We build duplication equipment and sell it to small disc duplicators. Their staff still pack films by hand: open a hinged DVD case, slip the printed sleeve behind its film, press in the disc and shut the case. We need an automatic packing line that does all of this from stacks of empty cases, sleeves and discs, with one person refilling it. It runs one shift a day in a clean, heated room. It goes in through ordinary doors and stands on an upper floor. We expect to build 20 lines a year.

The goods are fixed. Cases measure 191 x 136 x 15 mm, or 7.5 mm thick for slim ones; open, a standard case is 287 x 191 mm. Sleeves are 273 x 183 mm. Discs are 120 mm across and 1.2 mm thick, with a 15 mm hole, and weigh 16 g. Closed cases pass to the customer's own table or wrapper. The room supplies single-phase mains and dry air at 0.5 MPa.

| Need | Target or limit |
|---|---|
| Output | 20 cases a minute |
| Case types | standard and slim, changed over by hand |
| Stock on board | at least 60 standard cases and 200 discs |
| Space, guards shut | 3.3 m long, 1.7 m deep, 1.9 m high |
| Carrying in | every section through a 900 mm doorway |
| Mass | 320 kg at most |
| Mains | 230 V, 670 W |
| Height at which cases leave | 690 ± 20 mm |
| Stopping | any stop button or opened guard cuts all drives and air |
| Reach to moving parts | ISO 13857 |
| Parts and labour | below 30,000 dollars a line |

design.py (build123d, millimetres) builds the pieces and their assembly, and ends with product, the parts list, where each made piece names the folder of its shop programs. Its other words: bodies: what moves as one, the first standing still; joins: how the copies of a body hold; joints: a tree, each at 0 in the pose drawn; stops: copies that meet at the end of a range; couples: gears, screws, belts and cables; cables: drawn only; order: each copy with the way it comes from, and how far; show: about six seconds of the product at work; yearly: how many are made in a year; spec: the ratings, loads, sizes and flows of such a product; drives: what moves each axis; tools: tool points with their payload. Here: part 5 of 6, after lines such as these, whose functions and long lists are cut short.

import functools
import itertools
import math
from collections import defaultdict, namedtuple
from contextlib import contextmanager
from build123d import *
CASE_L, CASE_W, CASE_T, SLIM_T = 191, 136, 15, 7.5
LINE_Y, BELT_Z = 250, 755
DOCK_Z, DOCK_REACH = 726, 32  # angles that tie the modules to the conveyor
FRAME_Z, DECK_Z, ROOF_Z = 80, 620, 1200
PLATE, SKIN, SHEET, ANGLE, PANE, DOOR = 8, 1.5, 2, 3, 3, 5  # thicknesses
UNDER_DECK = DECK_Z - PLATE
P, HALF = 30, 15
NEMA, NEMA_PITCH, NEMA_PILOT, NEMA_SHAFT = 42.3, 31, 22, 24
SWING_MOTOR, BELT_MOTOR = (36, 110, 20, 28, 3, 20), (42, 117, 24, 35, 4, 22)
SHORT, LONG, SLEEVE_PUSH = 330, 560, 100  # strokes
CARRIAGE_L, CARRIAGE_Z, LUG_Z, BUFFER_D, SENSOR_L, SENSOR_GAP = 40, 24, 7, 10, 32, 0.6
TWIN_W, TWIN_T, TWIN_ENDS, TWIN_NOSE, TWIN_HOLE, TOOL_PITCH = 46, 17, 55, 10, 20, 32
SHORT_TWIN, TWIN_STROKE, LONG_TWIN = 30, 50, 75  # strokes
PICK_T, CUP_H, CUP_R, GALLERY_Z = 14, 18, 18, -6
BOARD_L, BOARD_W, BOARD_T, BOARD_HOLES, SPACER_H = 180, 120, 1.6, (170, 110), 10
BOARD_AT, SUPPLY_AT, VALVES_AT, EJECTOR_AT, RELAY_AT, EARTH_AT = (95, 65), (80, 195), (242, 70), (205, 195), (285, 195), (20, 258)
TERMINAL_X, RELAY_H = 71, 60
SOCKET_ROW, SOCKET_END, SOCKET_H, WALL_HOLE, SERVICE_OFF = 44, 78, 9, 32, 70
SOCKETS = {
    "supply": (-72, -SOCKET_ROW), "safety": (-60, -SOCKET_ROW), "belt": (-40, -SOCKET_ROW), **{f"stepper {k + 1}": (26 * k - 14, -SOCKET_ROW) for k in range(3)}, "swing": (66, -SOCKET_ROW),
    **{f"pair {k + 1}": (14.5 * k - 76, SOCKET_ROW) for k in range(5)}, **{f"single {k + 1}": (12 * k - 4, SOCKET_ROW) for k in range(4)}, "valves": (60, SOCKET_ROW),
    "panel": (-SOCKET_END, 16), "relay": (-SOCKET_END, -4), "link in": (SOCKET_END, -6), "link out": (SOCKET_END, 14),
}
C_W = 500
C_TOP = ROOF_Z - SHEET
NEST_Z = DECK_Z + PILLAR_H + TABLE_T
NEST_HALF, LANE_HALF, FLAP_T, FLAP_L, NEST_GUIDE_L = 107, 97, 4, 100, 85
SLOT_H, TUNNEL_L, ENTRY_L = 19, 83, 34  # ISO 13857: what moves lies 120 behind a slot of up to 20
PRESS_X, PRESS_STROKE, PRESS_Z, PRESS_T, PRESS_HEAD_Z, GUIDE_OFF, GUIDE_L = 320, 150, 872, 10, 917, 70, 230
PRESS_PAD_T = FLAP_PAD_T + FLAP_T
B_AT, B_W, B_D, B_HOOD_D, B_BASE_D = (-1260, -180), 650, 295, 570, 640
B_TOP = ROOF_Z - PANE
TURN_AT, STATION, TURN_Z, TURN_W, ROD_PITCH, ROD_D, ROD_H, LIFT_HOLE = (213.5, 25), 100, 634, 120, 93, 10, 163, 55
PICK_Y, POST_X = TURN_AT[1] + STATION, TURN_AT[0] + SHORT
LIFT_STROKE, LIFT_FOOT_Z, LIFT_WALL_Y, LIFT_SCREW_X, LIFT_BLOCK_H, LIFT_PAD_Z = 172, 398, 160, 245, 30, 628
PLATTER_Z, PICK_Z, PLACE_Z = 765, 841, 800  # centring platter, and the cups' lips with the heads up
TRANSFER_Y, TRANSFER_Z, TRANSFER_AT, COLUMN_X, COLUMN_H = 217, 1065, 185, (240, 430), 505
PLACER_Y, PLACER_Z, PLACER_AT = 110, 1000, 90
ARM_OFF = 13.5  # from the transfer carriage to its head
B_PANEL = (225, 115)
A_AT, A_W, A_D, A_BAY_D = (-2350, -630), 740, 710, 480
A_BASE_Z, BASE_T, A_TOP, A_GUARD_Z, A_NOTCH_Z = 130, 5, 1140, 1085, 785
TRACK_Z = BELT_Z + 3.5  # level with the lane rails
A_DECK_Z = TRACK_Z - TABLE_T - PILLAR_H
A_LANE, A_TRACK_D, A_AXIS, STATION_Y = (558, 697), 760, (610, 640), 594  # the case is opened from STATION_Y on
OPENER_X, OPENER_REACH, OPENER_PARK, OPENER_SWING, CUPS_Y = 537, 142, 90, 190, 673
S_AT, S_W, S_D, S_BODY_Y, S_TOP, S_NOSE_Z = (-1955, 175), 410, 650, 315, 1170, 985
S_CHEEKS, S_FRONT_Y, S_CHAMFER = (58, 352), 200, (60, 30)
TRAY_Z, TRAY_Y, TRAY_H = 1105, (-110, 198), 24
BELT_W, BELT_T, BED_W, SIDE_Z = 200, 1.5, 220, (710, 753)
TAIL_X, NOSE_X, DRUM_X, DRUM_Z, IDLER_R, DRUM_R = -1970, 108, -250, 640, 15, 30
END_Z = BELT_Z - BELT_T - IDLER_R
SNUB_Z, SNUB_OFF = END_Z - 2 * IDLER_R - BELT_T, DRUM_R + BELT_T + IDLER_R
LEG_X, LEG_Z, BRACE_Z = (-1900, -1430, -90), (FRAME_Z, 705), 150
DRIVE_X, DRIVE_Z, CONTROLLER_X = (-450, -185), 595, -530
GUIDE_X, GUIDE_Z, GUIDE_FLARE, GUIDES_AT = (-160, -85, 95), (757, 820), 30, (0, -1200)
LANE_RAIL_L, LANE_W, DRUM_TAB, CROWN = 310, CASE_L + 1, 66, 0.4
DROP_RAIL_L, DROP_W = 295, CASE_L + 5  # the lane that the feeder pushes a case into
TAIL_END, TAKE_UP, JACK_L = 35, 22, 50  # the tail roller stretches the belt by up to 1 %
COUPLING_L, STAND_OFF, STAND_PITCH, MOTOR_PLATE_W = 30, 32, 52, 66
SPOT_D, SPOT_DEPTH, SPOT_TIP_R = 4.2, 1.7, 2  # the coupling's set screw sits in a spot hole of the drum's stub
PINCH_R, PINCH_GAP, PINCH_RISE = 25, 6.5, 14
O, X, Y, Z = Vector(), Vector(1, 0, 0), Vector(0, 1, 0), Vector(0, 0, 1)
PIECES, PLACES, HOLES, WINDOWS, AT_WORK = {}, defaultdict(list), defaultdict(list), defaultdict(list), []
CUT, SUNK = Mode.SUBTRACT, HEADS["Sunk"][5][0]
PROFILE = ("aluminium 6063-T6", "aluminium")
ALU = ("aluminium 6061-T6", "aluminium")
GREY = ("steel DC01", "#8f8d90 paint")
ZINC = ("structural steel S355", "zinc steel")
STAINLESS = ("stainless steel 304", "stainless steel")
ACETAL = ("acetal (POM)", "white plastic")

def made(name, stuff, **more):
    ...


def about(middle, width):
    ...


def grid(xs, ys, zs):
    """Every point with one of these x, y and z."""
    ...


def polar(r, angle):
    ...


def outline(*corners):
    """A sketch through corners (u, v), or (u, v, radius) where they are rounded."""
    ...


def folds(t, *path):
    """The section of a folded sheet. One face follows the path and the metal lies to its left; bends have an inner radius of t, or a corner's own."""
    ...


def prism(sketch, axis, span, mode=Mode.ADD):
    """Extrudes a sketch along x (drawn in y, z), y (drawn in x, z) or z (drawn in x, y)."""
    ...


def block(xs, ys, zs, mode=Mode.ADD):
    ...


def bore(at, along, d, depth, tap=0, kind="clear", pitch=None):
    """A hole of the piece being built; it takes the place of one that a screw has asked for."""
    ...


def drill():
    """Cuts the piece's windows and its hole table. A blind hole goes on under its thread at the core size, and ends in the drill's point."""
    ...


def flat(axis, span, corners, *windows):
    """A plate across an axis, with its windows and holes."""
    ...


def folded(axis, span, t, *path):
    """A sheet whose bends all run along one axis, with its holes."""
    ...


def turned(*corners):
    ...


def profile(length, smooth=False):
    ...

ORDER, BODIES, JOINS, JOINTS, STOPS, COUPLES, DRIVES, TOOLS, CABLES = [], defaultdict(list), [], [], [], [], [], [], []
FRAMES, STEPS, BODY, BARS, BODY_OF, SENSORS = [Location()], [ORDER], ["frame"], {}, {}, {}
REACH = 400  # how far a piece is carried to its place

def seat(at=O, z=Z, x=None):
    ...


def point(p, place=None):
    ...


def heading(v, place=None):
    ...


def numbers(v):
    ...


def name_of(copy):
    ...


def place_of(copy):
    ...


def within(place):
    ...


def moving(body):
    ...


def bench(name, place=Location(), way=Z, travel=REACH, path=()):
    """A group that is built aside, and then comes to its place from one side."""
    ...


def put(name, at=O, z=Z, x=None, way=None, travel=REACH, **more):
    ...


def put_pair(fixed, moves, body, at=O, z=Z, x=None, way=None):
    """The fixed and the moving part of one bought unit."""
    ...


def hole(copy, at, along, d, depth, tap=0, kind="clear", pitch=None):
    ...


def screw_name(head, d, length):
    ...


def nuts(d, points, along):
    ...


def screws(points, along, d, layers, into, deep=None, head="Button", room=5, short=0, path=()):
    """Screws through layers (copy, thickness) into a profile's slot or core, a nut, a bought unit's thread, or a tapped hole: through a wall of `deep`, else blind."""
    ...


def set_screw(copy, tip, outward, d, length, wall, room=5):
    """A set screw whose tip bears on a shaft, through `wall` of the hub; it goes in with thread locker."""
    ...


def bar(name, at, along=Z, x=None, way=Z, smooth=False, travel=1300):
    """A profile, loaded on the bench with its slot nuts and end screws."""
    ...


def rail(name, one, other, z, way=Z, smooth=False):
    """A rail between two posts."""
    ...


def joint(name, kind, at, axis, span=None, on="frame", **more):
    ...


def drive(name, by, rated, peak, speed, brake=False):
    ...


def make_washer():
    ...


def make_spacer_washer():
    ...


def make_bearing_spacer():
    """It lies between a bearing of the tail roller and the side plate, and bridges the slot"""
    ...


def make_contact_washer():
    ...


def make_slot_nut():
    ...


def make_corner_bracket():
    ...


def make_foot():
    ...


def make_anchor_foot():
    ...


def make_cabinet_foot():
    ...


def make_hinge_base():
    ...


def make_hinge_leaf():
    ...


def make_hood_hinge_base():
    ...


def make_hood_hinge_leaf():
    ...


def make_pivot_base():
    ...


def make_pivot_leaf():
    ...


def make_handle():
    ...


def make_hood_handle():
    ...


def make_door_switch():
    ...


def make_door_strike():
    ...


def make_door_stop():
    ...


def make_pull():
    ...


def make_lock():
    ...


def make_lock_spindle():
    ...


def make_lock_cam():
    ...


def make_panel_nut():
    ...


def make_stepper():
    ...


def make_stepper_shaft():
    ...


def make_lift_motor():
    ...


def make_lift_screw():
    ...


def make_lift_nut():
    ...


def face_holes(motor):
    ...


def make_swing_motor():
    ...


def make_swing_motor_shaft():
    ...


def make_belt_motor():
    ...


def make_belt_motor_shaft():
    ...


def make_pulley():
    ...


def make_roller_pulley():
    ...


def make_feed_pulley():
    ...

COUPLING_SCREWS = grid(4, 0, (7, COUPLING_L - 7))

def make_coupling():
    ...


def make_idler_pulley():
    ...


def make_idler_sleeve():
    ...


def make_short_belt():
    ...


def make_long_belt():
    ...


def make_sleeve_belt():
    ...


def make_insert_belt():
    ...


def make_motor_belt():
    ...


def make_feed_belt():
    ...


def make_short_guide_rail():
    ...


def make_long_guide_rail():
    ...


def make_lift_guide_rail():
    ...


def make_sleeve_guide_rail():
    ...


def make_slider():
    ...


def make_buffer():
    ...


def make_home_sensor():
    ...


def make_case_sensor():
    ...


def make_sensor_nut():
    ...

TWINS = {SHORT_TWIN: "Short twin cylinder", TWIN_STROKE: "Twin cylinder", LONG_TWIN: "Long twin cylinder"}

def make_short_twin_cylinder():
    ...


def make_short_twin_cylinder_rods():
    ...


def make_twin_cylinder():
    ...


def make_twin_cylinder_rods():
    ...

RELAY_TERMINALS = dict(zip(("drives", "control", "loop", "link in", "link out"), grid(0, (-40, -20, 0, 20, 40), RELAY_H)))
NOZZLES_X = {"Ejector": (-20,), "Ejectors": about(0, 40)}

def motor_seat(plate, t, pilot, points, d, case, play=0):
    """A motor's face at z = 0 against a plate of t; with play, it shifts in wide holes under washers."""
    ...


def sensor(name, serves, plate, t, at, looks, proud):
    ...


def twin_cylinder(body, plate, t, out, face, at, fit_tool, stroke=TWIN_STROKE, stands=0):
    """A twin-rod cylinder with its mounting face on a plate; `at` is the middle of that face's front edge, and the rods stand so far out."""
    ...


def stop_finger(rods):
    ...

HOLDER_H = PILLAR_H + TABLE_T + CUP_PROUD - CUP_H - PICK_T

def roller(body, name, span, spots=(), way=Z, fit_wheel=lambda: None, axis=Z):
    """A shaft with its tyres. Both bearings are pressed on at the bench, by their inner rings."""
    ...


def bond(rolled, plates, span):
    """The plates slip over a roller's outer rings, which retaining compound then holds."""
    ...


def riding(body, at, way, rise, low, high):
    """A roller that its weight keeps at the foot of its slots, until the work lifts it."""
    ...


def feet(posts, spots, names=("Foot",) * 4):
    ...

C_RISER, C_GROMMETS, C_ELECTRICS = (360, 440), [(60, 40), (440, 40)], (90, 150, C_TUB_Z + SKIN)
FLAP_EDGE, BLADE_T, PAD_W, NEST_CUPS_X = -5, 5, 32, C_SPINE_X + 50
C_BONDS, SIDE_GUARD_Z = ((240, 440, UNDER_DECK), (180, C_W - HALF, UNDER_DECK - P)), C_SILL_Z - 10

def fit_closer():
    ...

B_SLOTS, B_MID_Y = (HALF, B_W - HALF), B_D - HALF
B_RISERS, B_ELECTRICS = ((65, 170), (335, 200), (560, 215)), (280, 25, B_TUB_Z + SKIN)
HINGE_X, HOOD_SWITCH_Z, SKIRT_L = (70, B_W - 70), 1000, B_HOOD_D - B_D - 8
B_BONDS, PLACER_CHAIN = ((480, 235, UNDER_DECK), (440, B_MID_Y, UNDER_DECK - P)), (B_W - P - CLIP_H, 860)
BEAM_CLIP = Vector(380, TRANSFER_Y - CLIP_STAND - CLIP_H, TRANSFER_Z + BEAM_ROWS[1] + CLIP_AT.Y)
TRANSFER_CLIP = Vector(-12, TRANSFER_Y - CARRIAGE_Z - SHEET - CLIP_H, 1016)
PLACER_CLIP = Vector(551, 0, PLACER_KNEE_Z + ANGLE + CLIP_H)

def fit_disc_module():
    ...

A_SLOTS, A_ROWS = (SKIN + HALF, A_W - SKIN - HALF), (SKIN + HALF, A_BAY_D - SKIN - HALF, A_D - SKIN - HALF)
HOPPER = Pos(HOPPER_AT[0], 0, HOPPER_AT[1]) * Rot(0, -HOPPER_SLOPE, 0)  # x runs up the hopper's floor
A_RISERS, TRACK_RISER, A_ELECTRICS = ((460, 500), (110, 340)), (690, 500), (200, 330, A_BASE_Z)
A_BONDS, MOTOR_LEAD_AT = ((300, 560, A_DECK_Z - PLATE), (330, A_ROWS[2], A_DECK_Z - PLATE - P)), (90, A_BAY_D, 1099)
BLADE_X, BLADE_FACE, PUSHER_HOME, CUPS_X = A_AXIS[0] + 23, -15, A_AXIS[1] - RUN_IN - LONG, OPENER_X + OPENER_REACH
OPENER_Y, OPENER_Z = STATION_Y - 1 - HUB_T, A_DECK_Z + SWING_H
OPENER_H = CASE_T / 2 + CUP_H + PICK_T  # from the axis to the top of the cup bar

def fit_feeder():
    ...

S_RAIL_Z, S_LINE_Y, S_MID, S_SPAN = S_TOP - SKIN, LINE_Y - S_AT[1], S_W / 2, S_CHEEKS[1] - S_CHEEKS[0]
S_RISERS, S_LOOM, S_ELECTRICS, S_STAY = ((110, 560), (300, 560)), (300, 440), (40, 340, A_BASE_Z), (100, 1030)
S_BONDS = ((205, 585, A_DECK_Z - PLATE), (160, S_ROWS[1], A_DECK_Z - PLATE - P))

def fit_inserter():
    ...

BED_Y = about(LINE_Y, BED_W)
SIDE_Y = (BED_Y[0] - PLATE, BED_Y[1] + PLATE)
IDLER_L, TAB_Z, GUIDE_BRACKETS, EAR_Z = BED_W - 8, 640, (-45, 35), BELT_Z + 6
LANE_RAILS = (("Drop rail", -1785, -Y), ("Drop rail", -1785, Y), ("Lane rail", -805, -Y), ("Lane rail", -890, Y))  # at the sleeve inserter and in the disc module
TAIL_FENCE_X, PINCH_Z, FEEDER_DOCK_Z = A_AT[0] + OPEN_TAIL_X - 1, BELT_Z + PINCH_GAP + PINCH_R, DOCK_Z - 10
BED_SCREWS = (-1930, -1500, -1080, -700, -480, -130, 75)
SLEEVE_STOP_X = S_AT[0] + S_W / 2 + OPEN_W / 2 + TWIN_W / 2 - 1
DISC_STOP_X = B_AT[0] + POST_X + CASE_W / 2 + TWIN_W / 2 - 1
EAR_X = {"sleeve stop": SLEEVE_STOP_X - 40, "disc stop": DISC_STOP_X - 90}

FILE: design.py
@made("Coupling guard", GREY)
def make_coupling_guard():
    """Two of them, on the motor plate's edges, shut the coupling in"""
    half = MOTOR_PLATE_W / 2
    return folded("z", (0, PLATE + STAND_OFF - 2), SKIN, (1 - half, half), (half, half), (half, 1 - half))


@made("Pinch axle", ALU)
def make_pinch_axle():
    """Its wheels ride on the case's rims and press it on the belt until its tail has passed the nose"""
    end, shoulder = BED_W / 2 + PLATE, LANE_HALF - 13.2
    half = [(0, end), (3.5, end), (3.97, end - 0.5), (3.97, shoulder), (5.5, shoulder), (6, shoulder - 0.5)]
    return turned(*half, *[(r, -z) for r, z in half[::-1]])


@made("Pinch wheel", ACETAL)
def make_pinch_wheel():
    """Its hub runs against the conveyor's side."""
    rim, hub = 12.5, BED_W / 2 - LANE_HALF + 12.7
    bore(O, Z, 8.03, hub, kind="reamed")
    return turned((0, 0), (PINCH_R - 1, 0), (PINCH_R, 1), (PINCH_R, rim - 1), (PINCH_R - 1, rim), (8, rim), (8, hub - 0.5), (7.5, hub), (0, hub))


@made("Tail fence", ALU)
def make_tail_fence():
    """It reaches across the belt from the rear, and guides the lid's edge on from the feeder's squaring fence; the lid comes down in front of it"""
    start, back, low, top = A_AT[1] + STATION_Y + CASE_L + 3, SIDE_Y[1], BELT_Z + 1, BELT_Z + 20
    return flat("x", (TAIL_FENCE_X - PLATE, TAIL_FENCE_X), [(start, low, 1), (back, low, 1), (back, END_Z - 10), (back + 10, END_Z - 10, 1), (back + 10, top, 5), (start, top, 5)])


@made("Conveyor leg", PROFILE)
def make_conveyor_leg():
    return profile(LEG_Z[1] - LEG_Z[0])


@made("Leg brace", PROFILE)
def make_leg_brace():
    return profile(BED_W - 2 * P)


@made("Drive guard", GREY)
def make_drive_guard():
    y = SIDE_Y[0]
    return folded("x", DRIVE_X, SKIN, (y + 60, DRIVE_Z), (y - 12, DRIVE_Z), (y - 12, 712), (y, 724), (y, SIDE_Z[1] - 4))


@made("Entry guide", STAINLESS)
def make_entry_guide():
    """It centres the case on its way into a module; the lane lies at -y."""
    return folded("z", about(0, GUIDE_Z[1] - GUIDE_Z[0]), SHEET, (GUIDE_X[0], GUIDE_FLARE), (GUIDE_X[1], 0, 120), (GUIDE_X[2], 0))


@made("Guide bracket", STAINLESS)
def make_guide_bracket():
    """From the side plate's outer face at y = 0 to the guide's back."""
    inward = LANE_HALF + SHEET - BED_W / 2 - PLATE
    return folded("x", about(0, 30), SHEET, (inward, sum(GUIDE_Z) / 2 + 12), (inward, BELT_Z + 10), (0, BELT_Z + 10), (0, END_Z - 10))


@made("Stop bracket", ZINC)
def make_stop_bracket():
    return folded("x", about(0, TWIN_W), ANGLE, (110, BELT_Z + 1), (0, BELT_Z + 1), (0, SIDE_Z[0] + 6))


@made("Nip guard", GREY)
def make_nip_guard():
    """It shuts in the drum and the snub rollers, up to 4 from the belt"""
    (x0, x1), top, floor = about(DRUM_X, 2 * DRUM_TAB), END_Z - IDLER_R - BELT_T - 4, DRIVE_Z + PLATE
    with BuildPart() as guard:
        prism(folds(SKIN, (x1, top), (x1, floor), (x0, floor), (x0, top)), "y", SIDE_Y)
        for y in SIDE_Y:
            block(about(DRUM_X, 3 * DRUM_TAB), about(y, 2 * PLATE + 2), (SIDE_Z[0] - 7, top), CUT)
        drill()
    return guard.part


def lane_rail(lane, length):
    """From the side plate's outer face at y = 0 to the lane: it keeps a stopped case square"""
    edge, under, end = (lane - BED_W) / 2 - PLATE, TRACK_Z - SKIN, length / 2
    with BuildPart() as strip:
        prism(folds(SKIN, (edge, under), (0, under), (0, END_Z + 5)), "x", (-end, end))
        for side in (-1, 1):
            prism(outline((side * end, edge), (side * (end - 40), edge), (side * end, edge + 5)), "z", (under, TRACK_Z), CUT)
        drill()
    return strip.part


@made("Lane rail", STAINLESS)
def make_lane_rail():
    return lane_rail(LANE_W, LANE_RAIL_L)


@made("Drop rail", STAINLESS)
def make_drop_rail():
    return lane_rail(DROP_W, DROP_RAIL_L)


JACK_AT = Vector(-TAIL_END - 15, -PLATE / 2, 0)


@made("Tension block", ALU)
def make_tension_block():
    """It draws one end of the tail roller along its slot, by a screw that bears on the side plate's end"""
    x = JACK_AT.X
    bore(JACK_AT, X, 5, 10, 10, "tapped")
    return flat("z", about(0, 10), [(8, 0), (8, PLATE, 1), (x, PLATE, 2), (x, -9.5, 1), (x + 10, -9.5, 1), (x + 10, 0, 1)])


@made("Docking angle", ZINC)
def make_docking_angle():
    """It keeps a module in register with the belt"""
    return folded("z", about(0, 24), ANGLE, (36, 0), (0, 0), (0, -105))


def dock(angle, member, reach=0, path=()):
    """A screw through the angle's short leg, or through its long leg at `reach` from the corner."""
    at, along = ((ANGLE, -reach, 0), -X) if reach else ((22, -ANGLE, 0), Y)
    screws([point(at, place_of(angle))], heading(along, place_of(angle)), 5, [(angle, ANGLE)], member, PLATE, path=path)


def axle_screw(side, y, out, axle, x, z):
    if x != TAIL_X:
        return screws([(x, y, z)], -out, 5, [(side, PLATE)], axle, 9)
    with within(seat((x, y, z), Z * out.Y, X)):
        screws([Y * PLATE], -Y, 5, [(put("Tension block", way=Y, travel=30), PLATE), (None, PLATE)], axle, 9)
        nuts(5, [JACK_AT], -X)
        put(screw_name("Cap", 5, JACK_L), (-TAIL_END - JACK_L, JACK_AT.Y, 0), -X, travel=60)


def fit_belt_drive(rear, drum):
    """The gear motor stands off on spacers, and turns the drum through a flexible coupling"""
    near = -PLATE - (STAND_OFF - COUPLING_L) / 2
    with moving("belt"):
        coupling = put("Coupling", Z * near, -Z, travel=30)
        hole(drum, (COUPLING_SCREWS[0].X, 0, near - COUPLING_SCREWS[0].Z), -X, SPOT_D, SPOT_DEPTH, kind="blind")
        set_screw(coupling, (SPOT_TIP_R, 0, near - COUPLING_SCREWS[0].Z), X, 4, 10, 8.5)
    spots = grid(about(0, STAND_PITCH), about(0, STAND_PITCH), -PLATE)
    spacers = [put("Motor spacer", p, -Z, travel=30) for p in spots]
    with bench("belt motor", Pos(0, 0, -2 * PLATE - STAND_OFF), -Z, 60):
        plate = put("Motor plate")
        motor, shaft = put_pair("Belt motor", "Belt motor shaft", "belt", way=-Z)
        motor_seat(plate, PLATE, BELT_MOTOR[2], face_holes(BELT_MOTOR), 4, motor)
    for spacer, p in zip(spacers, spots):
        screws([p - Z * (STAND_OFF + PLATE)], Z, 4, [(plate, PLATE), (spacer, STAND_OFF)], rear, PLATE)
    with moving("belt"):
        set_screw(coupling, (3, 0, near - COUPLING_SCREWS[1].Z), X, 4, 8, 9.5)
    for side in (1, -1):
        with within(seat(Z * (-2 * PLATE - STAND_OFF), x=X * side)):
            guard = put("Coupling guard", way=(X + Y).normalized(), travel=30)
            for out in (X, Y):
                screws([out * (MOTOR_PLATE_W / 2 + SKIN) + Z * PLATE / 2], -out, 3, [(guard, SKIN)], plate)
    drive("belt", (motor, shaft), 1.25, 2.5, 1320)


def fit_pinch_wheels():
    with within(Pos(NOSE_X, LINE_Y, PINCH_Z)), bench("pinch wheels", way=-Y):
        with moving("pinch axle"):
            axle = put("Pinch axle", z=Y)
        for body, out in (("front pinch wheel", -Y), ("rear pinch wheel", Y)):
            with moving(body):
                put("Pinch wheel", out * (LANE_HALF - 13), out, travel=40)
            joint(body, "hinge", O, Y, on="pinch axle")
    return axle


def fit_conveyor():
    rear, drum_place = put("Conveyor rear side", Y * BED_Y[1], way=Y), seat((DRUM_X, BED_Y[1], DRUM_Z), -Y, X)
    with within(drum_place):
        rolled = roller("belt", "Drive drum", BED_W, axis=-Z)
        drum = rolled.shaft
    pinch = fit_pinch_wheels()
    bed = put("Conveyor bed", way=-Y)
    screws(grid(BED_SCREWS, SIDE_Y[1], END_Z), -Y, 4, [(rear, PLATE), (bed, SHEET)], "nut")
    idlers = {"nose roller": (NOSE_X, END_Z), "tail roller": (TAIL_X, END_Z), "left snub roller": (DRUM_X - SNUB_OFF, SNUB_Z), "right snub roller": (DRUM_X + SNUB_OFF, SNUB_Z)}
    axles, tubes, inset = {}, {}, (BED_W - IDLER_L) / 2
    for body, (x, z) in idlers.items():
        with bench(body, seat((x, BED_Y[0], z), Y), -Y):
            axles[body] = put("Roller axle")
            with moving(body):
                tubes[body] = put("Conveyor roller", Z * inset)
            for at, way in ((inset, -Z), (BED_W - inset - 7, Z)):
                inner, outer = put_pair("Bearing inner ring", "Bearing outer ring", body, Z * at, way=way)
                JOINS.extend([[inner, axles[body], "press"], [outer, tubes[body], "press"]])
                if x == TAIL_X:
                    put("Bearing spacer", Z * BED_W / 2 + way * IDLER_L / 2, way, travel=20)
            joint(body, "hinge", O, Z)
        axle_screw(rear, SIDE_Y[1], Y, axles[body], x, z)
    belt = put("Conveyor belt", Y * LINE_Y, way=-Y)
    front = put("Conveyor front side", Y * SIDE_Y[0], way=-Y)
    screws(grid(BED_SCREWS, SIDE_Y[0], END_Z), Y, 4, [(front, PLATE), (bed, SHEET)], "nut")
    for body, (x, z) in idlers.items():
        axle_screw(front, SIDE_Y[0], -Y, axles[body], x, z)
        COUPLES.append({"follows": body, "drive": "belt", "between": [tubes[body], drum], "belt": belt, **({"crossed": True} if "snub" in body else {})})
    bond(rolled, (rear, front), BED_W)
    riding("pinch axle", (NOSE_X, LINE_Y, PINCH_Z), Z, PINCH_RISE, (pinch, front), (pinch, front))
    with within(drum_place):
        fit_belt_drive(rear, drum)
    screws(grid(TAIL_FENCE_X - PLATE / 2, SIDE_Y[1] + 10, (END_Z - 4, END_Z + 8)), -Y, 4, [(put("Tail fence", travel=30), 10)], rear, PLATE)
    with within(seat((CONTROLLER_X, SIDE_Y[0], 675), -Y, X)):
        screws(grid(about(0, 80), 0, -PLATE), Z, 4, [(front, PLATE)], put("Speed controller"), 10)
    guard = put("Nip guard", way=-Z, travel=130)
    for side, y in zip((front, rear), about(LINE_Y, BED_W + PLATE)):
        screws(grid(about(DRUM_X, 90), y, DRIVE_Z + PLATE - SKIN), Z, 4, [(guard, SKIN)], side)
    guard = put("Drive guard", way=-Y)
    screws(grid((DRIVE_X[0] + 25, DRIVE_X[1] - 25), SIDE_Y[0] - SKIN, END_Z), Y, 4, [(guard, SKIN)], front, PLATE)
    cap = Vector(DRUM_X + 20, SIDE_Y[0] - 12 - SKIN, DRUM_Z + 25)
    hole(guard, cap, Y, 46, SKIN)
    JOINS.append([put("Blind grommet", cap, -Y, travel=20), guard, "snap"])
    for x in LEG_X:
        spots = [(x, BED_Y[0] + HALF), (x, BED_Y[1] - HALF)]
        with bench(f"conveyor stand at {x}", way=-Z, travel=120):
            legs = [bar("Conveyor leg", (*spot, LEG_Z[0]), x=way) for spot, way in zip(spots, (X, -X))]
            rail("Leg brace", *legs, BRACE_Z, -Z)
            feet(legs, spots, ("Anchor foot", "Foot"))
        for leg, side, y, way in zip(legs, (front, rear), SIDE_Y, (Y, -Y)):
            screws(grid(x, y, (TAB_Z + 14, LEG_Z[1] - 14)), way, 5, [(side, PLATE)], leg)
    for at, (side, y, out) in itertools.product(GUIDES_AT, ((front, SIDE_Y[0], -Y), (rear, SIDE_Y[1], Y))):
        z, lane = sum(GUIDE_Z) / 2, LINE_Y + out.Y * LANE_HALF
        guide = put("Entry guide", (at, lane, z), Z * out.Y, X, Z)
        for x in (at + off for off in GUIDE_BRACKETS):
            bracket = put("Guide bracket", (x, y, 0), x=X * out.Y, way=out)
            screws(grid(about(x, 16), y + out.Y * SHEET, END_Z), -out, 4, [(bracket, SHEET)], side, PLATE, short=1)
            screws([(x, lane, z)], out, 4, [(guide, SHEET), (bracket, SHEET)], "nut")
    for name, x, out in LANE_RAILS:
        with within(seat((x, SIDE_Y[out.Y > 0], 0), x=X * out.Y)):
            screws(grid((-110, 0, 110), SKIN, END_Z + 9), -Y, 3, [(put(name, way=Y, travel=30), SKIN)], rear if out.Y > 0 else front, PLATE)
    for body, side, x, y, out in (("sleeve stop", front, SLEEVE_STOP_X, SIDE_Y[0], -Y), ("disc stop", rear, DISC_STOP_X, SIDE_Y[1], Y)):
        bracket = put("Stop bracket", (x, y, 0), x=X * out.Y, way=out)
        screws(grid(about(x, 28), y + out.Y * ANGLE, END_Z - 8), -out, 5, [(bracket, ANGLE)], side, PLATE)
        twin_cylinder(body, bracket, ANGLE, -out, Z, (x, y + out.Y * 4, BELT_Z + 1), stop_finger)
        sensor("Case sensor", body, side, PLATE, (EAR_X[body], y - out.Y * PLATE, EAR_Z), -out, 0)
    angles = []
    for x, z, side, way, out in ((S_AT[0] + S_CHEEKS[1] + PLATE, DOCK_Z, rear, X, Y), (A_AT[0] + A_SLOTS[1] - HALF, FEEDER_DOCK_Z, front, -X, -Y), (B_AT[0] + P, DOCK_Z, front, X, -Y), (B_AT[0] + B_W - P, DOCK_Z, front, -X, -Y)):
        angles.append(put("Docking angle", (x, SIDE_Y[out.Y > 0], z), Z * (-way.X * out.Y), way, out, 30))
        dock(angles[-1], side)
    angles.append(put("Docking angle", (0, BED_Y[1], UNDER_DECK - HALF), -Z, Y, Y, 30))
    dock(angles[-1], legs[1], -LEG_X[2])
    return angles


# ---------------------------------------------------------------- The line

with bench("conveyor"):
    ANGLES = fit_conveyor()
with bench("sleeve inserter", Pos(*S_AT), Y, 900):
    DOCKS = [(fit_inserter(), DOCK_REACH, [X * 120])]
with bench("case feeder", Pos(*A_AT), -Y, 900):
    DOCKS += [(fit_feeder(), SIDE_Y[0] - A_AT[1] - A_ROWS[2], [X * -20, Y * 45, Z * -100, X * 150, Y * 800])]
with bench("disc module", Pos(*B_AT), -Y, 900):
    DOCKS += [(post, SIDE_Y[0] - B_AT[1] - B_MID_Y, [way * 20, Z * -80, Y * 500]) for post, way in zip(fit_disc_module(), (X, -X))]
with bench("closer", way=X, travel=700):
    CLOSER_RAIL, ENTRY_FIXINGS = fit_closer()
for docking_angle, docked in zip(ANGLES, [*DOCKS, (CLOSER_RAIL,)]):
    dock(docking_angle, *docked)
with bench("entry guard", path=(X * -0.5, Z * 130, X * -REACH)):
    GUARD, ROOF = put("Entry guard"), put("Entry roof", way=-X, travel=30)
    screws(grid(-PANE - SHEET, about(LINE_Y, 120), BELT_Z + SLOT_H + 16), X, 4, [(ROOF, SHEET), (GUARD, PANE)], "nut")
for post, points in ENTRY_FIXINGS:
    screws(points, X, 5, [(GUARD, PANE)], post)


# ---------------------------------------------------------------- Leads and tubes
#
# Each of the four modules has the same rails
#   mains 100-240 V, 2 A   inlet with switch, filter and 4 A fuse, to the power supply; it stays in the cabinet. Floor, back, deck and frame are earthed
#   24 V, 6.5 A            power supply, power switch, socket "supply" (JST NV, 10 A; its plug fits no other socket), 6.3 A fuse
#   24 V drives, 6 A       socket "safety", through the safety relay: three stepper drivers (2 A a phase), the motor bridge (2.7 A) and socket "belt"
#   24 V valves, 1 A fuse  behind the safety relay: six valves of 42 mA
#   24 V sensors, 1 A fuse inputs, panel, the safety relay's supply and the 5 V regulator
#   5 V, 0.5 A             processor, display, keys and the swing motor's encoder
#   air, 0.5 MPa           hose, regulator, dump valve and valve island; each ejector has a valve of its own
# All stop buttons and guard switches of the line lie in series in one two-channel loop, which the stop links carry from module to module.
# The closer's safety relay watches that loop, and its contacts switch the other three through the same links. So any button, any open
# guard or a pulled link cuts all drives and the belt and vents the air, with no processor between; a key on a panel resets them.
#
#   socket    feeder                    inserter                          disc module                         closer
#   stepper   pusher, hopper roller     pusher, pick and insert rollers   transfer, placer, stack lift        discharge
#   swing     lid opener, encoder                                         turntable, encoder                  lid folder, encoder
#   valves    gate, clamp, fence,       lifters, tongues, sleeve stop,    two heads, disc stop,               press, closer stop,
#             lid and tray vacuum       spine and edge vacuum             two vacuums                         tray vacuum
#   pair      reeds, vacuum switches    reeds, vacuum switches            reeds, case sensor, vacuum switches reeds, vacuum switch
#   single    home, lanes, station      home, case, sleeve head and tail  four homes                          home, case
#   panel     keys and display                                            keys and display                    keys and display
# The "link" sockets pass ready and busy from module to module.
# The belt motor (24 V, 2.8 A) runs on the speed controller (4 A). The closer's socket "belt" feeds it, and halts it while the feeder pushes a case on.
# A lead of several cores is drawn as one, and ends at one of its terminals; a tube's tees aren't drawn

_ = None
MAINS, BELT_LEAD, EARTH, POWER, SIGNAL = (5.5, "black rubber"), (5, "black rubber"), (2.5, "#7fae2a rubber"), (4, "#6e6e72 rubber"), (3, "black rubber")
AIR, VACUUM, FEED, HOSE, CONDUIT, COIL = (4, "#c8c4b8 plastic"), (4, "#d9d08a plastic"), (8, "#2f62b0 plastic"), (14, "#2f62b0 plastic"), (18, "black plastic"), (9, "black rubber")
BEND, LEAD_OUT, LANE, CHAIN_R, PAST_CLIP = 3.3, 22, 6, 55, 8  # bend radius in diameters, straight length at a plug, pitch in a bundle, a conduit's radius and its end
LANES = [polar(1.75 * LANE, 36 * k) for k in range(10)] + [polar(0.7 * LANE, 90 * k) for k in range(4)]
FEW_LANES, CHAIN_LANES = [polar(3.5, 120 * k) for k in range(3)], [(u, v) for u in about(0, LANE) for v in about(0, LANE)]
TAKEN = defaultdict(itertools.count)
MOTORS = {d["joint"]: d["by"][0] for d in DRIVES}


def traced(way):
    """A way's corners, each with its body and least radius. A corner keeps the coordinates given as _; a body's name or a radius holds for the corners after it."""
    corners, body, radius = [], "frame", 0
    for item in way:
        if isinstance(item, str):
            body = item
        elif isinstance(item, int):
            radius = item
        else:
            at = Vector([old if new is _ else new for new, old in zip(item, corners[-1][0] if corners else O)])
            if not corners or (at - corners[-1][0]).length > 0.1:
                corners.append((at, body, radius))
    return zip(*corners)


def cable(kind, *way):
    """A lead with rounded corners."""
    corners, bodies, radii = traced(way)
    legs = [(b - a).normalized() for a, b in zip(corners, corners[1:])]
    through = [(bodies[0], corners[0], legs[0])]
    for corner, body, radius, before, after in zip(corners[1:], bodies[1:], radii[1:], legs, legs[1:]):
        tangent = (radius or BEND * kind[0]) * math.tan(math.radians(before.get_angle(after)) / 2)
        through += [(body, corner - before * tangent, before), (body, corner + after * tangent, after)][: 1 + (tangent > 0.1)]
    through.append((bodies[-1], corners[-1], legs[-1]))
    CABLES.append({"d": kind[0], "finish": kind[1], "through": [[body, numbers(point(p)), numbers(heading(v))] for body, p, v in through]})


def on(copy, at):
    return point(at, FRAMES[-1].inverse() * place_of(copy))


def into(copy, at, out, lead=LEAD_OUT):
    """The last two corners of a lead that ends on a copy."""
    return on(copy, Vector(at) + out * lead), on(copy, at)


def out_of(*place):
    return into(*place)[::-1]


def near(name, at):
    """The copy of a piece that lies next to a point."""
    return min((f"{name}-{k + 1}" for k in range(len(PLACES[name]))), key=lambda copy: (on(copy, O) - Vector(at)).length)


def lane(spot, lanes=LANES):
    """The next free place in a grommet."""
    u, v = lanes[next(TAKEN[spot])]
    return spot[0] + u, spot[1] + v


def stepper_plug(body, out):
    return into(MOTORS[body], Z * -48 if out.Z else out * NEMA / 2 - Z * 14, out)


def sensor_tail(body):
    return into(SENSORS[body], Z * -SENSOR_L, -Z, 16)

def twin_ports(body):
    """Its two air ports and the lead of its reed switches; no two leads turn at the same place."""
    stroke = next(stroke for stroke, name in TWINS.items() if name == name_of(MOTORS[body]))
    return [into(MOTORS[body], (TWIN_W / 2, TWIN_T / 2, z), X, 26 - 5 * k) for k, z in enumerate((11, stroke + 11, stroke + 30))]


def cup_port(body, lead=24):
    return into(next(copy for copy in BODIES[body] if name_of(copy) == "Fitting"), Z * 8, Z, lead)


def lug(at, lead=LEAD_OUT):
    return into(near("Earth lug", at), (12, 0, 4), Z, lead)


class Cabinet:
    """The electrics on one module's floor. Each lead rises from its plug to a level of its own."""

    def __init__(self, floor, bonds, valves=6, ejectors="Ejectors"):
        self.floor, self.levels, self.valves, self.count = Vector(floor), itertools.count(floor[2] + 80, 4), itertools.count(1), valves
        inlet, self.regulator = near("Inlet", floor), near("Regulator", self.floor + X * 200)
        self.hole, self.out = on(self.regulator, X * SERVICE_OFF), 1
        self.supply = [self.floor + Vector(SUPPLY_AT[0] + TERMINAL_X, SUPPLY_AT[1] + 9.5 * k, 20) for k in range(-3, 4)]
        self.earth, self.island = lug(self.floor + Vector(EARTH_AT))[1], self.floor + Vector(VALVES_AT)
        cable(MAINS, *out_of(inlet, (0, -6, -32), -Z, 40), *self.fall(self.supply[4]))
        cable(EARTH, *out_of(inlet, (0, 8, -32), -Z), *self.fall(self.earth))
        cable(EARTH, *self.rise(self.earth + X * 3), *self.fall(self.supply[6]))
        back, deck, frame = lug(on(inlet, Y * -45), 50), *map(lug, bonds)
        cable(EARTH, self.earth + Y * 1.5, (_, _, back[0].Z), *back)
        cable(EARTH, *self.rise(self.earth - X * 3), *self.fall(deck[1]))
        cable(EARTH, deck[1] + X * 3, (_, _, frame[0].Z), *frame)
        cable(POWER, *self.socket("safety"), *self.relay("drives")[::-1])
        cable(SIGNAL, *self.socket("relay"), *self.relay("control")[::-1])
        cable(POWER, *self.socket("valves"), *self.fall(self.island + Vector(0, -30, 48)))
        port = self.island + Vector(62, 0, 10)
        cable(FEED, *out_of(self.regulator, (34, 0, 20), X, SERVICE_OFF - 34), (_, self.hole.Y - 45, _), (port.X + 30, port.Y, self.hole.Z), port + X * 30, port)
        xs = NOZZLES_X[ejectors]
        self.ejectors = [self.floor + Vector(EJECTOR_AT) + p for p in grid(xs, about(0, 18), 44)]
        cable(SIGNAL, *self.socket("pair 5"), *self.fall(self.floor + Vector(*EJECTOR_AT, 34)))
        for k in range(len(xs)):
            cable(AIR, *self.rise(self.port(valves - len(xs) + k, -4)), *self.fall(self.ejectors[2 * k]))

    def rise(self, start):
        self.level = next(self.levels)
        return start, (_, _, self.level)

    def fall(self, end):
        return (end.X, end.Y, _), end

    def plug(self, name):
        return self.floor + Vector(BOARD_AT) + Vector(*SOCKETS[name], SPACER_H + BOARD_T + SOCKET_H)

    def socket(self, name):
        return self.rise(self.plug(name))

    def terminal(self, name):
        return self.floor + Vector(RELAY_AT) + RELAY_TERMINALS[name]

    def relay(self, name):
        return self.fall(self.terminal(name))[::-1]

    def port(self, valve, y):
        return self.island + Vector(16 * (valve - (self.count - 1) / 2), y, 58)

    def valve(self):
        """The starts of the next free valve's two tubes."""
        valve, level = next(self.valves), next(self.levels)
        return [(self.port(valve, y), (_, _, level)) for y in (-4, 12)]

    def cylinder(self, socket):
        """The starts of a cylinder's two tubes and its reed lead."""
        return zip((AIR, AIR, SIGNAL), (*self.valve(), self.socket(socket)))

    def vacuum(self, k):
        return self.rise(self.ejectors[2 * k + 1])

    def leave(self):
        """Out through the grommet in the skin."""
        x, z = lane((self.hole.X, self.hole.Z))
        return (x, self.hole.Y - 60 * self.out, _), (_, self.hole.Y - 22 * self.out, z), (_, self.hole.Y + 45 * self.out, _)

    def controls(self, at, way, stop_way=None):
        """From the supply through the power switch to the board, and the stop loop to the button nearest a point; it runs on from there."""
        switch, button = near("Power switch", at), near("Stop contacts", at)
        for start, x in ((self.supply[0], -5), (self.plug("supply"), 5)):
            cable(POWER, *self.rise(start), *way(), *into(switch, (x, 0, -18), -Z))
        cable(SIGNAL, *self.rise(self.terminal("loop")), *(stop_way or way)(), *into(button, (0, -8, -44), -Z, 16))
        return out_of(button, (0, 8, -44), -Z, 16)

    def panel(self, at, way):
        """The keys are chained to the display."""
        display = near("Display", at)
        cable(SIGNAL, *self.socket("panel"), *way, *into(display, (30, 0, -12), -Z))
        for copy in (f"Key-{k + 1}" for k in range(len(PLACES["Key"]))):
            if (on(copy, O) - on(display, O)).length < 100:
                cable(SIGNAL, *out_of(display, (on(copy, O).X / 4 - on(display, O).X / 4, 0, -12), -Z, 28), *into(copy, Z * -26, -Z, 16))


def up(spot, z, lanes=LANES):
    return (*lane(spot, lanes), _), (_, _, z)


def door_plug(at, end=1):
    """The lower or the upper end of a guard's switch."""
    return into(near("Door switch", at), (28 * end, 0, 7), X * end, 16)


def wire_closer():
    box, (left, right), top = Cabinet(C_ELECTRICS, C_BONDS, 4, "Ejector"), C_GROMMETS, C_TOP - 90
    loop = box.controls((C_W / 2, 0, ROOF_Z), lambda: up(left, top, FEW_LANES), lambda: up(right, top, FEW_LANES))
    cable(SIGNAL, *loop, (90, _, _), *door_plug(Z * ROOF_Z, -1))
    box.panel((C_W / 2, 0, ROOF_Z), [*up(right, top + 20, FEW_LANES), (220, _, _)])
    door = on(next(copy for copy in BODIES["cabinet door"] if name_of(copy) == "Earth lug"), (12, 0, 4))
    cable(EARTH, *box.rise(box.earth - Y * 1.5), (C_W - 90, 120, _), (C_W - 50, 70, _), "cabinet door", *box.fall(door))
    cable(POWER, *box.socket("stepper 1"), *box.fall(stepper_plug("discharge", -Z)[1]))
    cable(SIGNAL, *box.socket("single 1"), *box.fall(sensor_tail("discharge")[1]))
    cable(POWER, *box.socket("swing"), *up(C_RISER, DECK_Z + 40), *into(MOTORS["lid folder"], (0, -SWING_MOTOR[0] / 2, -95), -Y, 34))
    cable(SIGNAL, *box.socket("single 2"), *up(C_RISER, DECK_Z + 30), *sensor_tail("closer stop"))
    for (kind, start), port in zip(box.cylinder("pair 1"), twin_ports("closer stop")):
        cable(kind, *start, *up(C_RISER, port[0].Z), *port)
    port = into(near("Fitting", (NEST_CUPS_X, LINE_Y, NEST_Z)), Z * 8, Z, 14)
    cable(VACUUM, *box.vacuum(0), *up(C_RISER, port[0].Z), (_, port[0].Y + 30, _), *port)
    press, check = MOTORS["closing press"], "Check valve-1"
    ports = into(check, Z * 30, Z, 30), into(press, (13.5, 0, PRESS_STROKE + 52), X, 60), into(press, (10.65, 0, PRESS_STROKE + 30), X, 60)
    for k, ((kind, start), port) in enumerate(zip(box.cylinder("pair 2"), ports)):
        cable(kind, *start, *up(C_RISER, 780), (C_W - 42 - LANE * k, C_W - 40, _), (_, _, port[0].Z), *port)
    cable(AIR, *out_of(check, (0, 16, 14), Y), (_, _, ports[1][0].Z))  # the down stroke's air opens the check valve
    return box


def head_leads(box, head, carrier, socket, vacuum):
    """Kind, start, port, body and place in the cable chain of a pick head's four leads."""
    leads = [*box.cylinder(socket), (VACUUM, box.vacuum(vacuum))]
    return zip(leads, [*twin_ports(head), cup_port(head, 16)], (carrier, carrier, carrier, head), CHAIN_LANES)


def wire_disc_module():
    box, (left, middle, right), z = Cabinet(B_ELECTRICS, B_BONDS), B_RISERS, B_TOP - 80
    to_left = lambda z: [(310, 215, _), (130, 215, _), *up(left, z)]
    loop = box.controls((100, 0, ROOF_Z), lambda: to_left(z), lambda: to_left(z + 8))
    box.panel((100, 0, ROOF_Z), to_left(z + 18))
    door, hood = door_plug(Z * ROOF_Z, -1), door_plug((0, B_D, HOOD_SWITCH_Z))
    cable(SIGNAL, *loop, (B_PANEL[0] + 15, _, _), (_, door[0].Y, _), *door)
    cable(SIGNAL, *door_plug(Z * ROOF_Z)[::-1], (HALF, 70, _), (_, _, 900), (45, 240, _), (_, hood[0].Y, _), (HALF, _, _), hood[1])
    cable(SIGNAL, *box.socket("single 1"), (310, 215, _), (190, 215, _), *box.fall(sensor_tail("turntable")[1]))
    tail = sensor_tail("stack lift")
    cable(SIGNAL, *box.socket("single 2"), (300, 60, _), (tail[0].X - 30, 70, _), (_, tail[0].Y, tail[0].Z), *tail)
    cable(POWER, *box.socket("swing"), (300, 25, _), (250, _, UNDER_DECK - SWING_MOTOR[1] - 22), *into(MOTORS["turntable"], Z * -SWING_MOTOR[1], -Z))
    cable(POWER, *box.socket("stepper 3"), (300, 70, _), (LIFT_SCREW_X + 30, 65, LIFT_FOOT_Z + 2), *stepper_plug("stack lift", -Y))
    cable(POWER, *box.socket("stepper 1"), *to_left(1030), (120, 255, _), *stepper_plug("disc transfer", -Y))
    cable(SIGNAL, *box.socket("single 3"), *to_left(1020), (204, 262, _), *sensor_tail("disc transfer"))
    cable(POWER, *box.socket("stepper 2"), *up(right, DECK_Z + 30), (B_W - 12, 235, _), (_, _, 915), (_, 160, _), *stepper_plug("disc placer", X))
    cable(SIGNAL, *box.socket("single 4"), *up(right, DECK_Z + 36), (B_W - 6, 245, _), (_, _, 975.5), *into(SENSORS["disc placer"], (4, 0, -26), X))
    x, (x0, y0, z0), (off, y, z) = TURN_AT[0] - ARM_OFF + TRANSFER_AT, BEAM_CLIP, TRANSFER_CLIP
    chain = lambda v, w: [CHAIN_R, (x - 190 - w, y0 + v, z0 + w), "disc transfer", (_, y + v, z - w), 0]
    for (kind, start), port, body, (v, w) in head_leads(box, "pick head", "disc transfer", "pair 1", 0):
        drop = [(x + 10, _, _), (_, 80, z + 14), (x + 42, _, _), body, (_, _, PICK_Z + 5), (_, y + 10, _)] if kind is VACUUM else [(port[0].X, _, _)]
        cable(kind, *start, *up(middle, DECK_Z + 60 + w), (x0 + 25 + v, 262 + w, _), (_, _, z0 + w), (_, y0 + v, _), *chain(v, w), *drop, *port)
    cable(CONDUIT, BEAM_CLIP + X * PAST_CLIP, *chain(0, 0), (x + off + PAST_CLIP, _, _))

    # The place head's leads rise beside the disc's way, and cross it 50 above the disc. Their loop rolls half as far as the head, and stops short of the hood's pane
    (x, z), y, bow = PLACER_CHAIN, PLACER_Y + PLACER_AT, B_HOOD_D - 25 - (SHORT - PLACER_AT) / 2
    chain = lambda u, w: [(x + u, B_D - 45, z + w), CHAIN_R, (_, bow, _), (PLACER_CLIP.X + u, _, PLACER_CLIP.Z + w), 0, "disc placer", (_, y - PAST_CLIP, _)]
    for (kind, start), port, body, (u, w) in head_leads(box, "place head", "disc placer", "pair 2", 1):
        back = [(_, y - 25 - u, _), (POST_X - 26 - u, _, _), (_, port[0].Y, _)]
        cable(kind, *start, *up(right, DECK_Z + 60 + w), (B_W - 20 + u, 200 + w, _), (_, _, z + w), (x + u, B_D - 65, _), *chain(u, w), *back, body, *port)
    cable(CONDUIT, *chain(0, 0))
    for (kind, start), port in zip([*box.cylinder("pair 3"), (SIGNAL, box.socket("pair 4"))], [*twin_ports("disc stop"), sensor_tail("disc stop")]):
        cable(kind, *start, *box.leave(), (port[0].X, port[0].Y, _), *port)
    return box


def wire_feeder():
    box, (right, left), z = Cabinet(A_ELECTRICS, A_BONDS), A_RISERS, A_TOP - 90
    way = lambda: [*up(right, z), (600, 130, _)]
    box.controls((A_W - 100, 0, A_TOP), way)
    box.panel((A_W - 100, 0, A_TOP), way())
    cable(POWER, *box.socket("stepper 1"), *box.fall(stepper_plug("case pusher", -Z)[1]))
    cable(SIGNAL, *box.socket("single 1"), *box.fall(sensor_tail("case pusher")[1]))
    x, y, high = MOTOR_LEAD_AT
    cable(POWER, *box.socket("stepper 2"), *up(left, high), (x, y - 40, _), (_, y + 34, _), *stepper_plug("hopper roller", -Z))
    for body, socket, riser, down in (("hopper gate", "pair 1", left, -Z), ("hopper clamp", "pair 2", right, heading(-Z, HOPPER))):
        for (kind, start), port in zip(box.cylinder(socket), twin_ports(body)):
            below = port[0] + down * 90
            cable(kind, *start, *up(riser, below.Z), below, *port)
    for (kind, start), port in zip(box.cylinder("pair 3"), twin_ports("squaring fence")):
        cable(kind, *start, *up(left, port[0].Z), *port)
    plug = into(MOTORS["lid opener"], (SWING_MOTOR[0] / 2, 0, -60), X)
    cable(POWER, *box.socket("swing"), *up(right, plug[0].Z), *plug)
    arm = [on("Opener arm-1", p) for p in ((40, OPENER_Y - 30, OPENER_H + 15), (OPENER_REACH, OPENER_Y - 30, OPENER_H + GALLERY_Z))]
    cable(VACUUM, *box.vacuum(0), *up(right, 900), "lid opener", *arm, *cup_port("lid opener"))
    port = into(near("Fitting", (CUPS_X, CUPS_Y, A_DECK_Z + HOLDER_H)), Z * 8, Z, 14)
    cable(VACUUM, *box.vacuum(1), *up(TRACK_RISER, port[0].Z, FEW_LANES), (CUPS_X - 12, 570, _), *port)
    for k, serves in enumerate(("front lane", "rear lane")):
        tail = sensor_tail(serves)
        cable(SIGNAL, *box.socket(f"single {k + 2}"), *up(TRACK_RISER, A_DECK_Z + 16 + LANE * k, FEW_LANES), (700, 420, _), (_, tail[0].Y + 30, _), *box.fall(tail[1]))
    cable(SIGNAL, *box.socket("single 4"), *up(right, A_DECK_Z + 16), (495, 700, _), *box.fall(sensor_tail("station")[1]))
    return box


def wire_inserter():
    box, (left, right), gap = Cabinet(S_ELECTRICS, S_BONDS), S_RISERS, itertools.count()
    box.hole, box.out = Vector(S_LOOM[0], S_BODY_Y, S_LOOM[1]), -1
    heights = itertools.count(TRAY_Z + 20, -LANE)
    box.controls((S_W, 0, TRAY_Z), lambda: [*up(right, next(heights)), (S_CHEEKS[1] + 17, 545, _), (_, 300, _), (S_W - 16, 240, _), (_, 110, _)])

    def forward(y):
        """Between the motor cheek and the posts, to the front of the sleeve's channel."""
        k = next(gap)
        return *up(left, 924 + LANE * (k // 2)), (S_CHEEKS[0] - 14 - 7 * (k % 2), 545, _), (_, y, _)

    lifters = box.valve()
    for body, socket, vacuum in (("lid lifter", "pair 1", 1), ("spine lifter", "pair 2", 0), ("tray lifter", None, 1)):
        starts = [(AIR, start) for start in lifters] + [(SIGNAL, box.socket(socket))] if socket else [(AIR, start) for start in lifters]
        for (kind, start), port in zip(starts, twin_ports(body)):
            cable(kind, *start, *forward(160), (port[0].X, 120, _), (_, port[0].Y, 960), *port)
        port = cup_port(body)
        cable(VACUUM, *box.vacuum(vacuum), *forward(port[0].Y), (port[0].X, _, _), body, *port)
    lid, tray = (twin_ports(body)[2] for body in ("lid lifter", "tray lifter"))
    cable(SIGNAL, *[p + Z * 10 for p in lid[::-1]], (_, S_LINE_Y - 25, _), (tray[0].X, _, _), *tray)  # their reed switches lie in series
    for kind, socket, port in ((POWER, "stepper 2", stepper_plug("sleeve pick roller", -Z)), (SIGNAL, "single 2", sensor_tail("sleeve head"))):
        cable(kind, *box.socket(socket), *forward(port[0].Y), (port[0].X, _, _), *port)
    behind = [(POWER, box.socket("stepper 3")), (SIGNAL, box.socket("single 3")), *box.cylinder("pair 3")]
    for (kind, start), port in zip(behind, [stepper_plug("sleeve insert roller", -Z), sensor_tail("sleeve tail"), *twin_ports("film tongues")]):
        cable(kind, *start, *up(right, port[0].Z), (port[0].X, 490, _), *port)
    cable(POWER, *box.socket("stepper 1"), *box.fall(stepper_plug("sleeve pusher", -Z)[1]))
    cable(SIGNAL, *box.socket("single 1"), *box.fall(sensor_tail("sleeve pusher")[1]))
    for (kind, start), port in zip([*box.cylinder("pair 4"), (SIGNAL, box.socket("single 4"))], [*twin_ports("sleeve stop"), sensor_tail("sleeve stop")]):
        cable(kind, *start, *box.leave(), (port[0].X, port[0].Y, 640), *port)
    return box


def coil(path, radius, turns):
    """A coiled hose that lies along a path."""
    centre, count = Spline(*path), 4 * turns
    spots = [Plane(centre @ (k / count), z_dir=centre % (k / count), x_dir=Z) for k in range(count + 1)]
    rise = centre.length / turns / math.tau
    return [["frame", numbers(s.from_local_coords((*polar(radius, 90 * k), 0))), numbers(heading((*polar(radius, 90 * k + 90), rise), s.location).normalized())] for k, s in enumerate(spots)]


def wire_line():
    ways = []
    for at, wire, names in ((A_AT, wire_feeder, ["link out"]), (S_AT, wire_inserter, ["link in", "link out"]), (B_AT, wire_disc_module, ["link in", "link out"]), ((0, 0), wire_closer, ["link in", "belt"])):
        with within(Pos(*at)):
            box = wire()
            outward = lambda start: [point(p) for p in next(traced([*box.rise(start), *box.leave()]))]
            ways.append({name: [outward(box.plug(name)), *([outward(box.terminal(name))] if name in RELAY_TERMINALS else [])] for name in names})
            ways[-1]["air"] = [point(p) for p in out_of(box.regulator, (-34, 0, 20), -X, 40)]
    feeder, inserter, disc, closer = ways
    floor = SIGNAL[0] / 2
    for k in range(2):  # the ready and busy link, and the stop link beside it
        off = SIGNAL[0] * 1.5 * k
        cable(SIGNAL, *feeder["link out"][k], (-1780 + off, 280, 260), *inserter["link in"][k][::-1])
        end = disc["link in"][k]
        cable(SIGNAL, *inserter["link out"][k], (-1510, 430 + off, 300), (-1480, _, floor), (-1350, 510 + off, _), (-1100, _, _), (end[-1].X, 330, _), (_, end[-1].Y, 200), *end[::-1])
        end = closer["link in"][k]
        cable(SIGNAL, *disc["link out"][k], (_, 250, 440 + off), (-420, 330, 380 + off), (-150, 480, 120 + off), (20, 580, 60 + off), (end[-1].X, 580, 200), *end[::-1])
    controller, feed = near("Speed controller", O), closer["belt"][0]
    cable(BELT_LEAD, *out_of(controller, (-35, -33, 18), -Y, 45), (-575, 200, 480), (-480, 330, 250), (-330, 420, 3), (-60, 620, 3), (feed[-1].X, 620, 3), (_, _, 300), *feed[::-1])
    cable(POWER, *out_of(controller, (45, -33, 18), -Y, 70), (-400, 400, _), (DRUM_X, 570, _), *into(MOTORS["belt"], Z * -BELT_MOTOR[1], -Z, 45))

    z = HOSE[0] / 2
    main = [Vector(*p, z) for p in ((1000, 900), (480, 800), (0, 560), (-560, 500), (-1200, 545), (-1450, 500))]
    cable(HOSE, *main)
    for way, joins, side in ((closer, main[1], -1), (disc, main[3], 0), (inserter, main[4], 1), (feeder, main[5], -1)):
        cable(FEED, *way["air"], (_, _, 60), *([(joins.X - 60, joins.Y + 100 * side, z)] if side else [(_, 420, z), (_, 500, _)]), joins)
    x, y, top = S_AT[0], S_AT[1] + S_D, S_TOP + 36
    cable(COIL, main[5], (x + S_W - 60, y + 150, z), (x + 60, y + 45, z), (_, _, top + 30), (x + 10, y - 110, top + 30))
    CABLES[-1]["through"][-1:] = coil([(x + 20, y - 150, top), (x + 110, y - 70, top), (x + 270, y - 60, top), (x + 385, y - 130, top), (x + 400, y - 280, top)], 31, 20)


wire_line()

# One cycle. Feeder, inserter, disc module and closer each work on a case of their own, and the belt then carries these on
TO_STACK, TO_POST = -TRANSFER_AT, SHORT - TRANSFER_AT
OVER_POST, OVER_CASE = PICK_Y - PLACER_Y - PLACER_AT, LINE_Y - B_AT[1] - PLACER_Y - PLACER_AT
TO_BELT = PUSHER_HOME + BLADE_FACE - STATION_Y  # the second case has put the first on the belt; the pusher brakes gently, so that no case coasts on
ON_CASE = PRESS_Z - PRESS_PAD_T - NEST_Z - CASE_T
# A cylinder that halts short of its stroke stands on the case or the disc, which aren't drawn
LIFTED = {"lid lifter": 0, "spine lifter": 0, "tray lifter": 0}
LOWERED = {"lid lifter": 28.5, "spine lifter": 48.5, "tray lifter": 28.5}
SHOW = [
    {"move": {"hopper clamp": 28, "sleeve stop": TWIN_STROKE, "disc stop": TWIN_STROKE, "closer stop": SHORT_TWIN, "turntable": 180, "disc transfer": TO_STACK, "belt": 390}, "seconds": 0.6},
    {"move": {"hopper gate": -SHORT_TWIN, "hopper roller": -200, "sleeve pick roller": -400, "stack lift": 6}, "seconds": 0.3},
    {"move": {"hopper gate": 0, "case pusher": TO_BELT + CASE_L, "sleeve pick roller": -600, "sleeve insert roller": -550, "stack lift": 20, "pick head": LONG_TWIN}, "seconds": 0.7},
    {"move": {"hopper clamp": 0, "lid opener": OPENER_PARK + 1, **LOWERED, "pick head": 0, "discharge": 13}, "seconds": 0.3},
    {"move": {"lid opener": OPENER_PARK - OPENER_SWING, **LIFTED, "disc transfer": TO_POST, "disc placer": 40, "lid folder": -180, "discharge": 0}, "seconds": 0.6},
    {"move": {"squaring fence": TWIN_STROKE, "film tongues": TWIN_STROKE, "pick head": LONG_TWIN, "closing press": ON_CASE, "closer stop": 0}, "seconds": 0.4},
    {"move": {"sleeve insert roller": -1100, "pick head": 0, "closing press": 0}, "seconds": 0.4},
    {"move": {"sleeve pusher": SLEEVE_PUSH, "disc transfer": 0, "disc placer": OVER_POST, "lid folder": 0}, "seconds": 0.6},
    {"move": {"sleeve pusher": 0, "film tongues": 0, "place head": 33, "stack lift": 10, "discharge": SHORT}, "seconds": 0.6},
    {"move": {**LOWERED, "place head": 0}, "seconds": 0.2},
    {"move": {**LIFTED, "sleeve stop": 0, "disc placer": OVER_CASE, "stack lift": 0, "discharge": 0}, "seconds": 0.6},
    {"move": {"place head": 42}, "seconds": 0.2},
    {"move": {"place head": 0, "disc stop": 0}, "seconds": 0.2},
    {"move": {"disc placer": 0, "belt": 1050}, "seconds": 0.5, "steady": True},
    {"move": {"case pusher": TO_BELT}, "seconds": 0.4},
    {"move": {"case pusher": TO_BELT / 2, "squaring fence": 0}, "seconds": 0.5},
    {"move": {"case pusher": 0, "lid opener": 0}, "seconds": 0.5},
]


if __name__ == "__main__":
    assembly = Compound(children=[
        *[place * make_washer() for place in PLACES["Washer"]],  # Washer
        *[place * make_spacer_washer() for place in PLACES["Spacer washer"]],  # Spacer washer
        *[place * make_bearing_spacer() for place in PLACES["Bearing spacer"]],  # Bearing spacer
        *[place * make_contact_washer() for place in PLACES["Contact washer"]],  # Contact washer
        *[place * make_slot_nut() for place in PLACES["Slot nut"]],  # Slot nut
        *[place * make_corner_bracket() for place in PLACES["Corner bracket"]],  # Corner bracket
        *[place * make_foot() for place in PLACES["Foot"]],  # Foot
        *[place * make_anchor_foot() for place in PLACES["Anchor foot"]],  # Anchor foot
        *[place * make_cabinet_foot() for place in PLACES["Cabinet foot"]],  # Cabinet foot
        *[place * make_hinge_base() for place in PLACES["Hinge base"]],  # Hinge base
        *[place * make_hinge_leaf() for place in PLACES["Hinge leaf"]],  # Hinge leaf
        *[place * make_hood_hinge_base() for place in PLACES["Hood hinge base"]],  # Hood hinge base
        *[place * make_hood_hinge_leaf() for place in PLACES["Hood hinge leaf"]],  # Hood hinge leaf
        *[place * make_pivot_base() for place in PLACES["Pivot base"]],  # Pivot base
        *[place * make_pivot_leaf() for place in PLACES["Pivot leaf"]],  # Pivot leaf
        *[place * make_handle() for place in PLACES["Handle"]],  # Handle
        *[place * make_hood_handle() for place in PLACES["Hood handle"]],  # Hood handle
        *[place * make_door_switch() for place in PLACES["Door switch"]],  # Door switch
        *[place * make_door_strike() for place in PLACES["Door strike"]],  # Door strike
        *[place * make_door_stop() for place in PLACES["Door stop"]],  # Door stop
        *[place * make_pull() for place in PLACES["Pull"]],  # Pull
        *[place * make_lock() for place in PLACES["Lock"]],  # Lock
        *[place * make_lock_spindle() for place in PLACES["Lock spindle"]],  # Lock spindle
        *[place * make_lock_cam() for place in PLACES["Lock cam"]],  # Lock cam
        *[place * make_panel_nut() for place in PLACES["Panel nut"]],  # Panel nut
        *[place * make_stepper() for place in PLACES["Stepper"]],  # Stepper
        *[place * make_stepper_shaft() for place in PLACES["Stepper shaft"]],  # Stepper shaft
        *[place * make_lift_motor() for place in PLACES["Lift motor"]],  # Lift motor
        *[place * make_lift_screw() for place in PLACES["Lift screw"]],  # Lift screw
        *[place * make_lift_nut() for place in PLACES["Lift nut"]],  # Lift nut
        *[place * make_swing_motor() for place in PLACES["Swing motor"]],  # Swing motor
        *[place * make_swing_motor_shaft() for place in PLACES["Swing motor shaft"]],  # Swing motor shaft
        *[place * make_belt_motor() for place in PLACES["Belt motor"]],  # Belt motor
        *[place * make_belt_motor_shaft() for place in PLACES["Belt motor shaft"]],  # Belt motor shaft
        *[place * make_pulley() for place in PLACES["Pulley"]],  # Pulley
        *[place * make_roller_pulley() for place in PLACES["Roller pulley"]],  # Roller pulley
        *[place * make_feed_pulley() for place in PLACES["Feed pulley"]],  # Feed pulley
        *[place * make_coupling() for place in PLACES["Coupling"]],  # Coupling
        *[place * make_idler_pulley() for place in PLACES["Idler pulley"]],  # Idler pulley
        *[place * make_idler_sleeve() for place in PLACES["Idler sleeve"]],  # Idler sleeve
        *[place * make_short_belt() for place in PLACES["Short belt"]],  # Short belt
        *[place * make_long_belt() for place in PLACES["Long belt"]],  # Long belt
        *[place * make_sleeve_belt() for place in PLACES["Sleeve belt"]],  # Sleeve belt
        *[place * make_insert_belt() for place in PLACES["Insert belt"]],  # Insert belt
        *[place * make_motor_belt() for place in PLACES["Motor belt"]],  # Motor belt
        *[place * make_feed_belt() for place in PLACES["Feed belt"]],  # Feed belt
        *[place * make_short_guide_rail() for place in PLACES["Short guide rail"]],  # Short guide rail
        *[place * make_long_guide_rail() for place in PLACES["Long guide rail"]],  # Long guide rail
        *[place * make_lift_guide_rail() for place in PLACES["Lift guide rail"]],  # Lift guide rail
        *[place * make_sleeve_guide_rail() for place in PLACES["Sleeve guide rail"]],  # Sleeve guide rail
        *[place * make_slider() for place in PLACES["Slider"]],  # Slider
        *[place * make_buffer() for place in PLACES["Buffer"]],  # Buffer
        *[place * make_home_sensor() for place in PLACES["Home sensor"]],  # Home sensor
        *[place * make_case_sensor() for place in PLACES["Case sensor"]],  # Case sensor
        *[place * make_sensor_nut() for place in PLACES["Sensor nut"]],  # Sensor nut
        *[place * make_short_twin_cylinder() for place in PLACES["Short twin cylinder"]],  # Short twin cylinder
        *[place * make_short_twin_cylinder_rods() for place in PLACES["Short twin cylinder rods"]],  # Short twin cylinder rods
        *[place * make_twin_cylinder() for place in PLACES["Twin cylinder"]],  # Twin cylinder
        *[place * make_twin_cylinder_rods() for place in PLACES["Twin cylinder rods"]],  # Twin cylinder rods
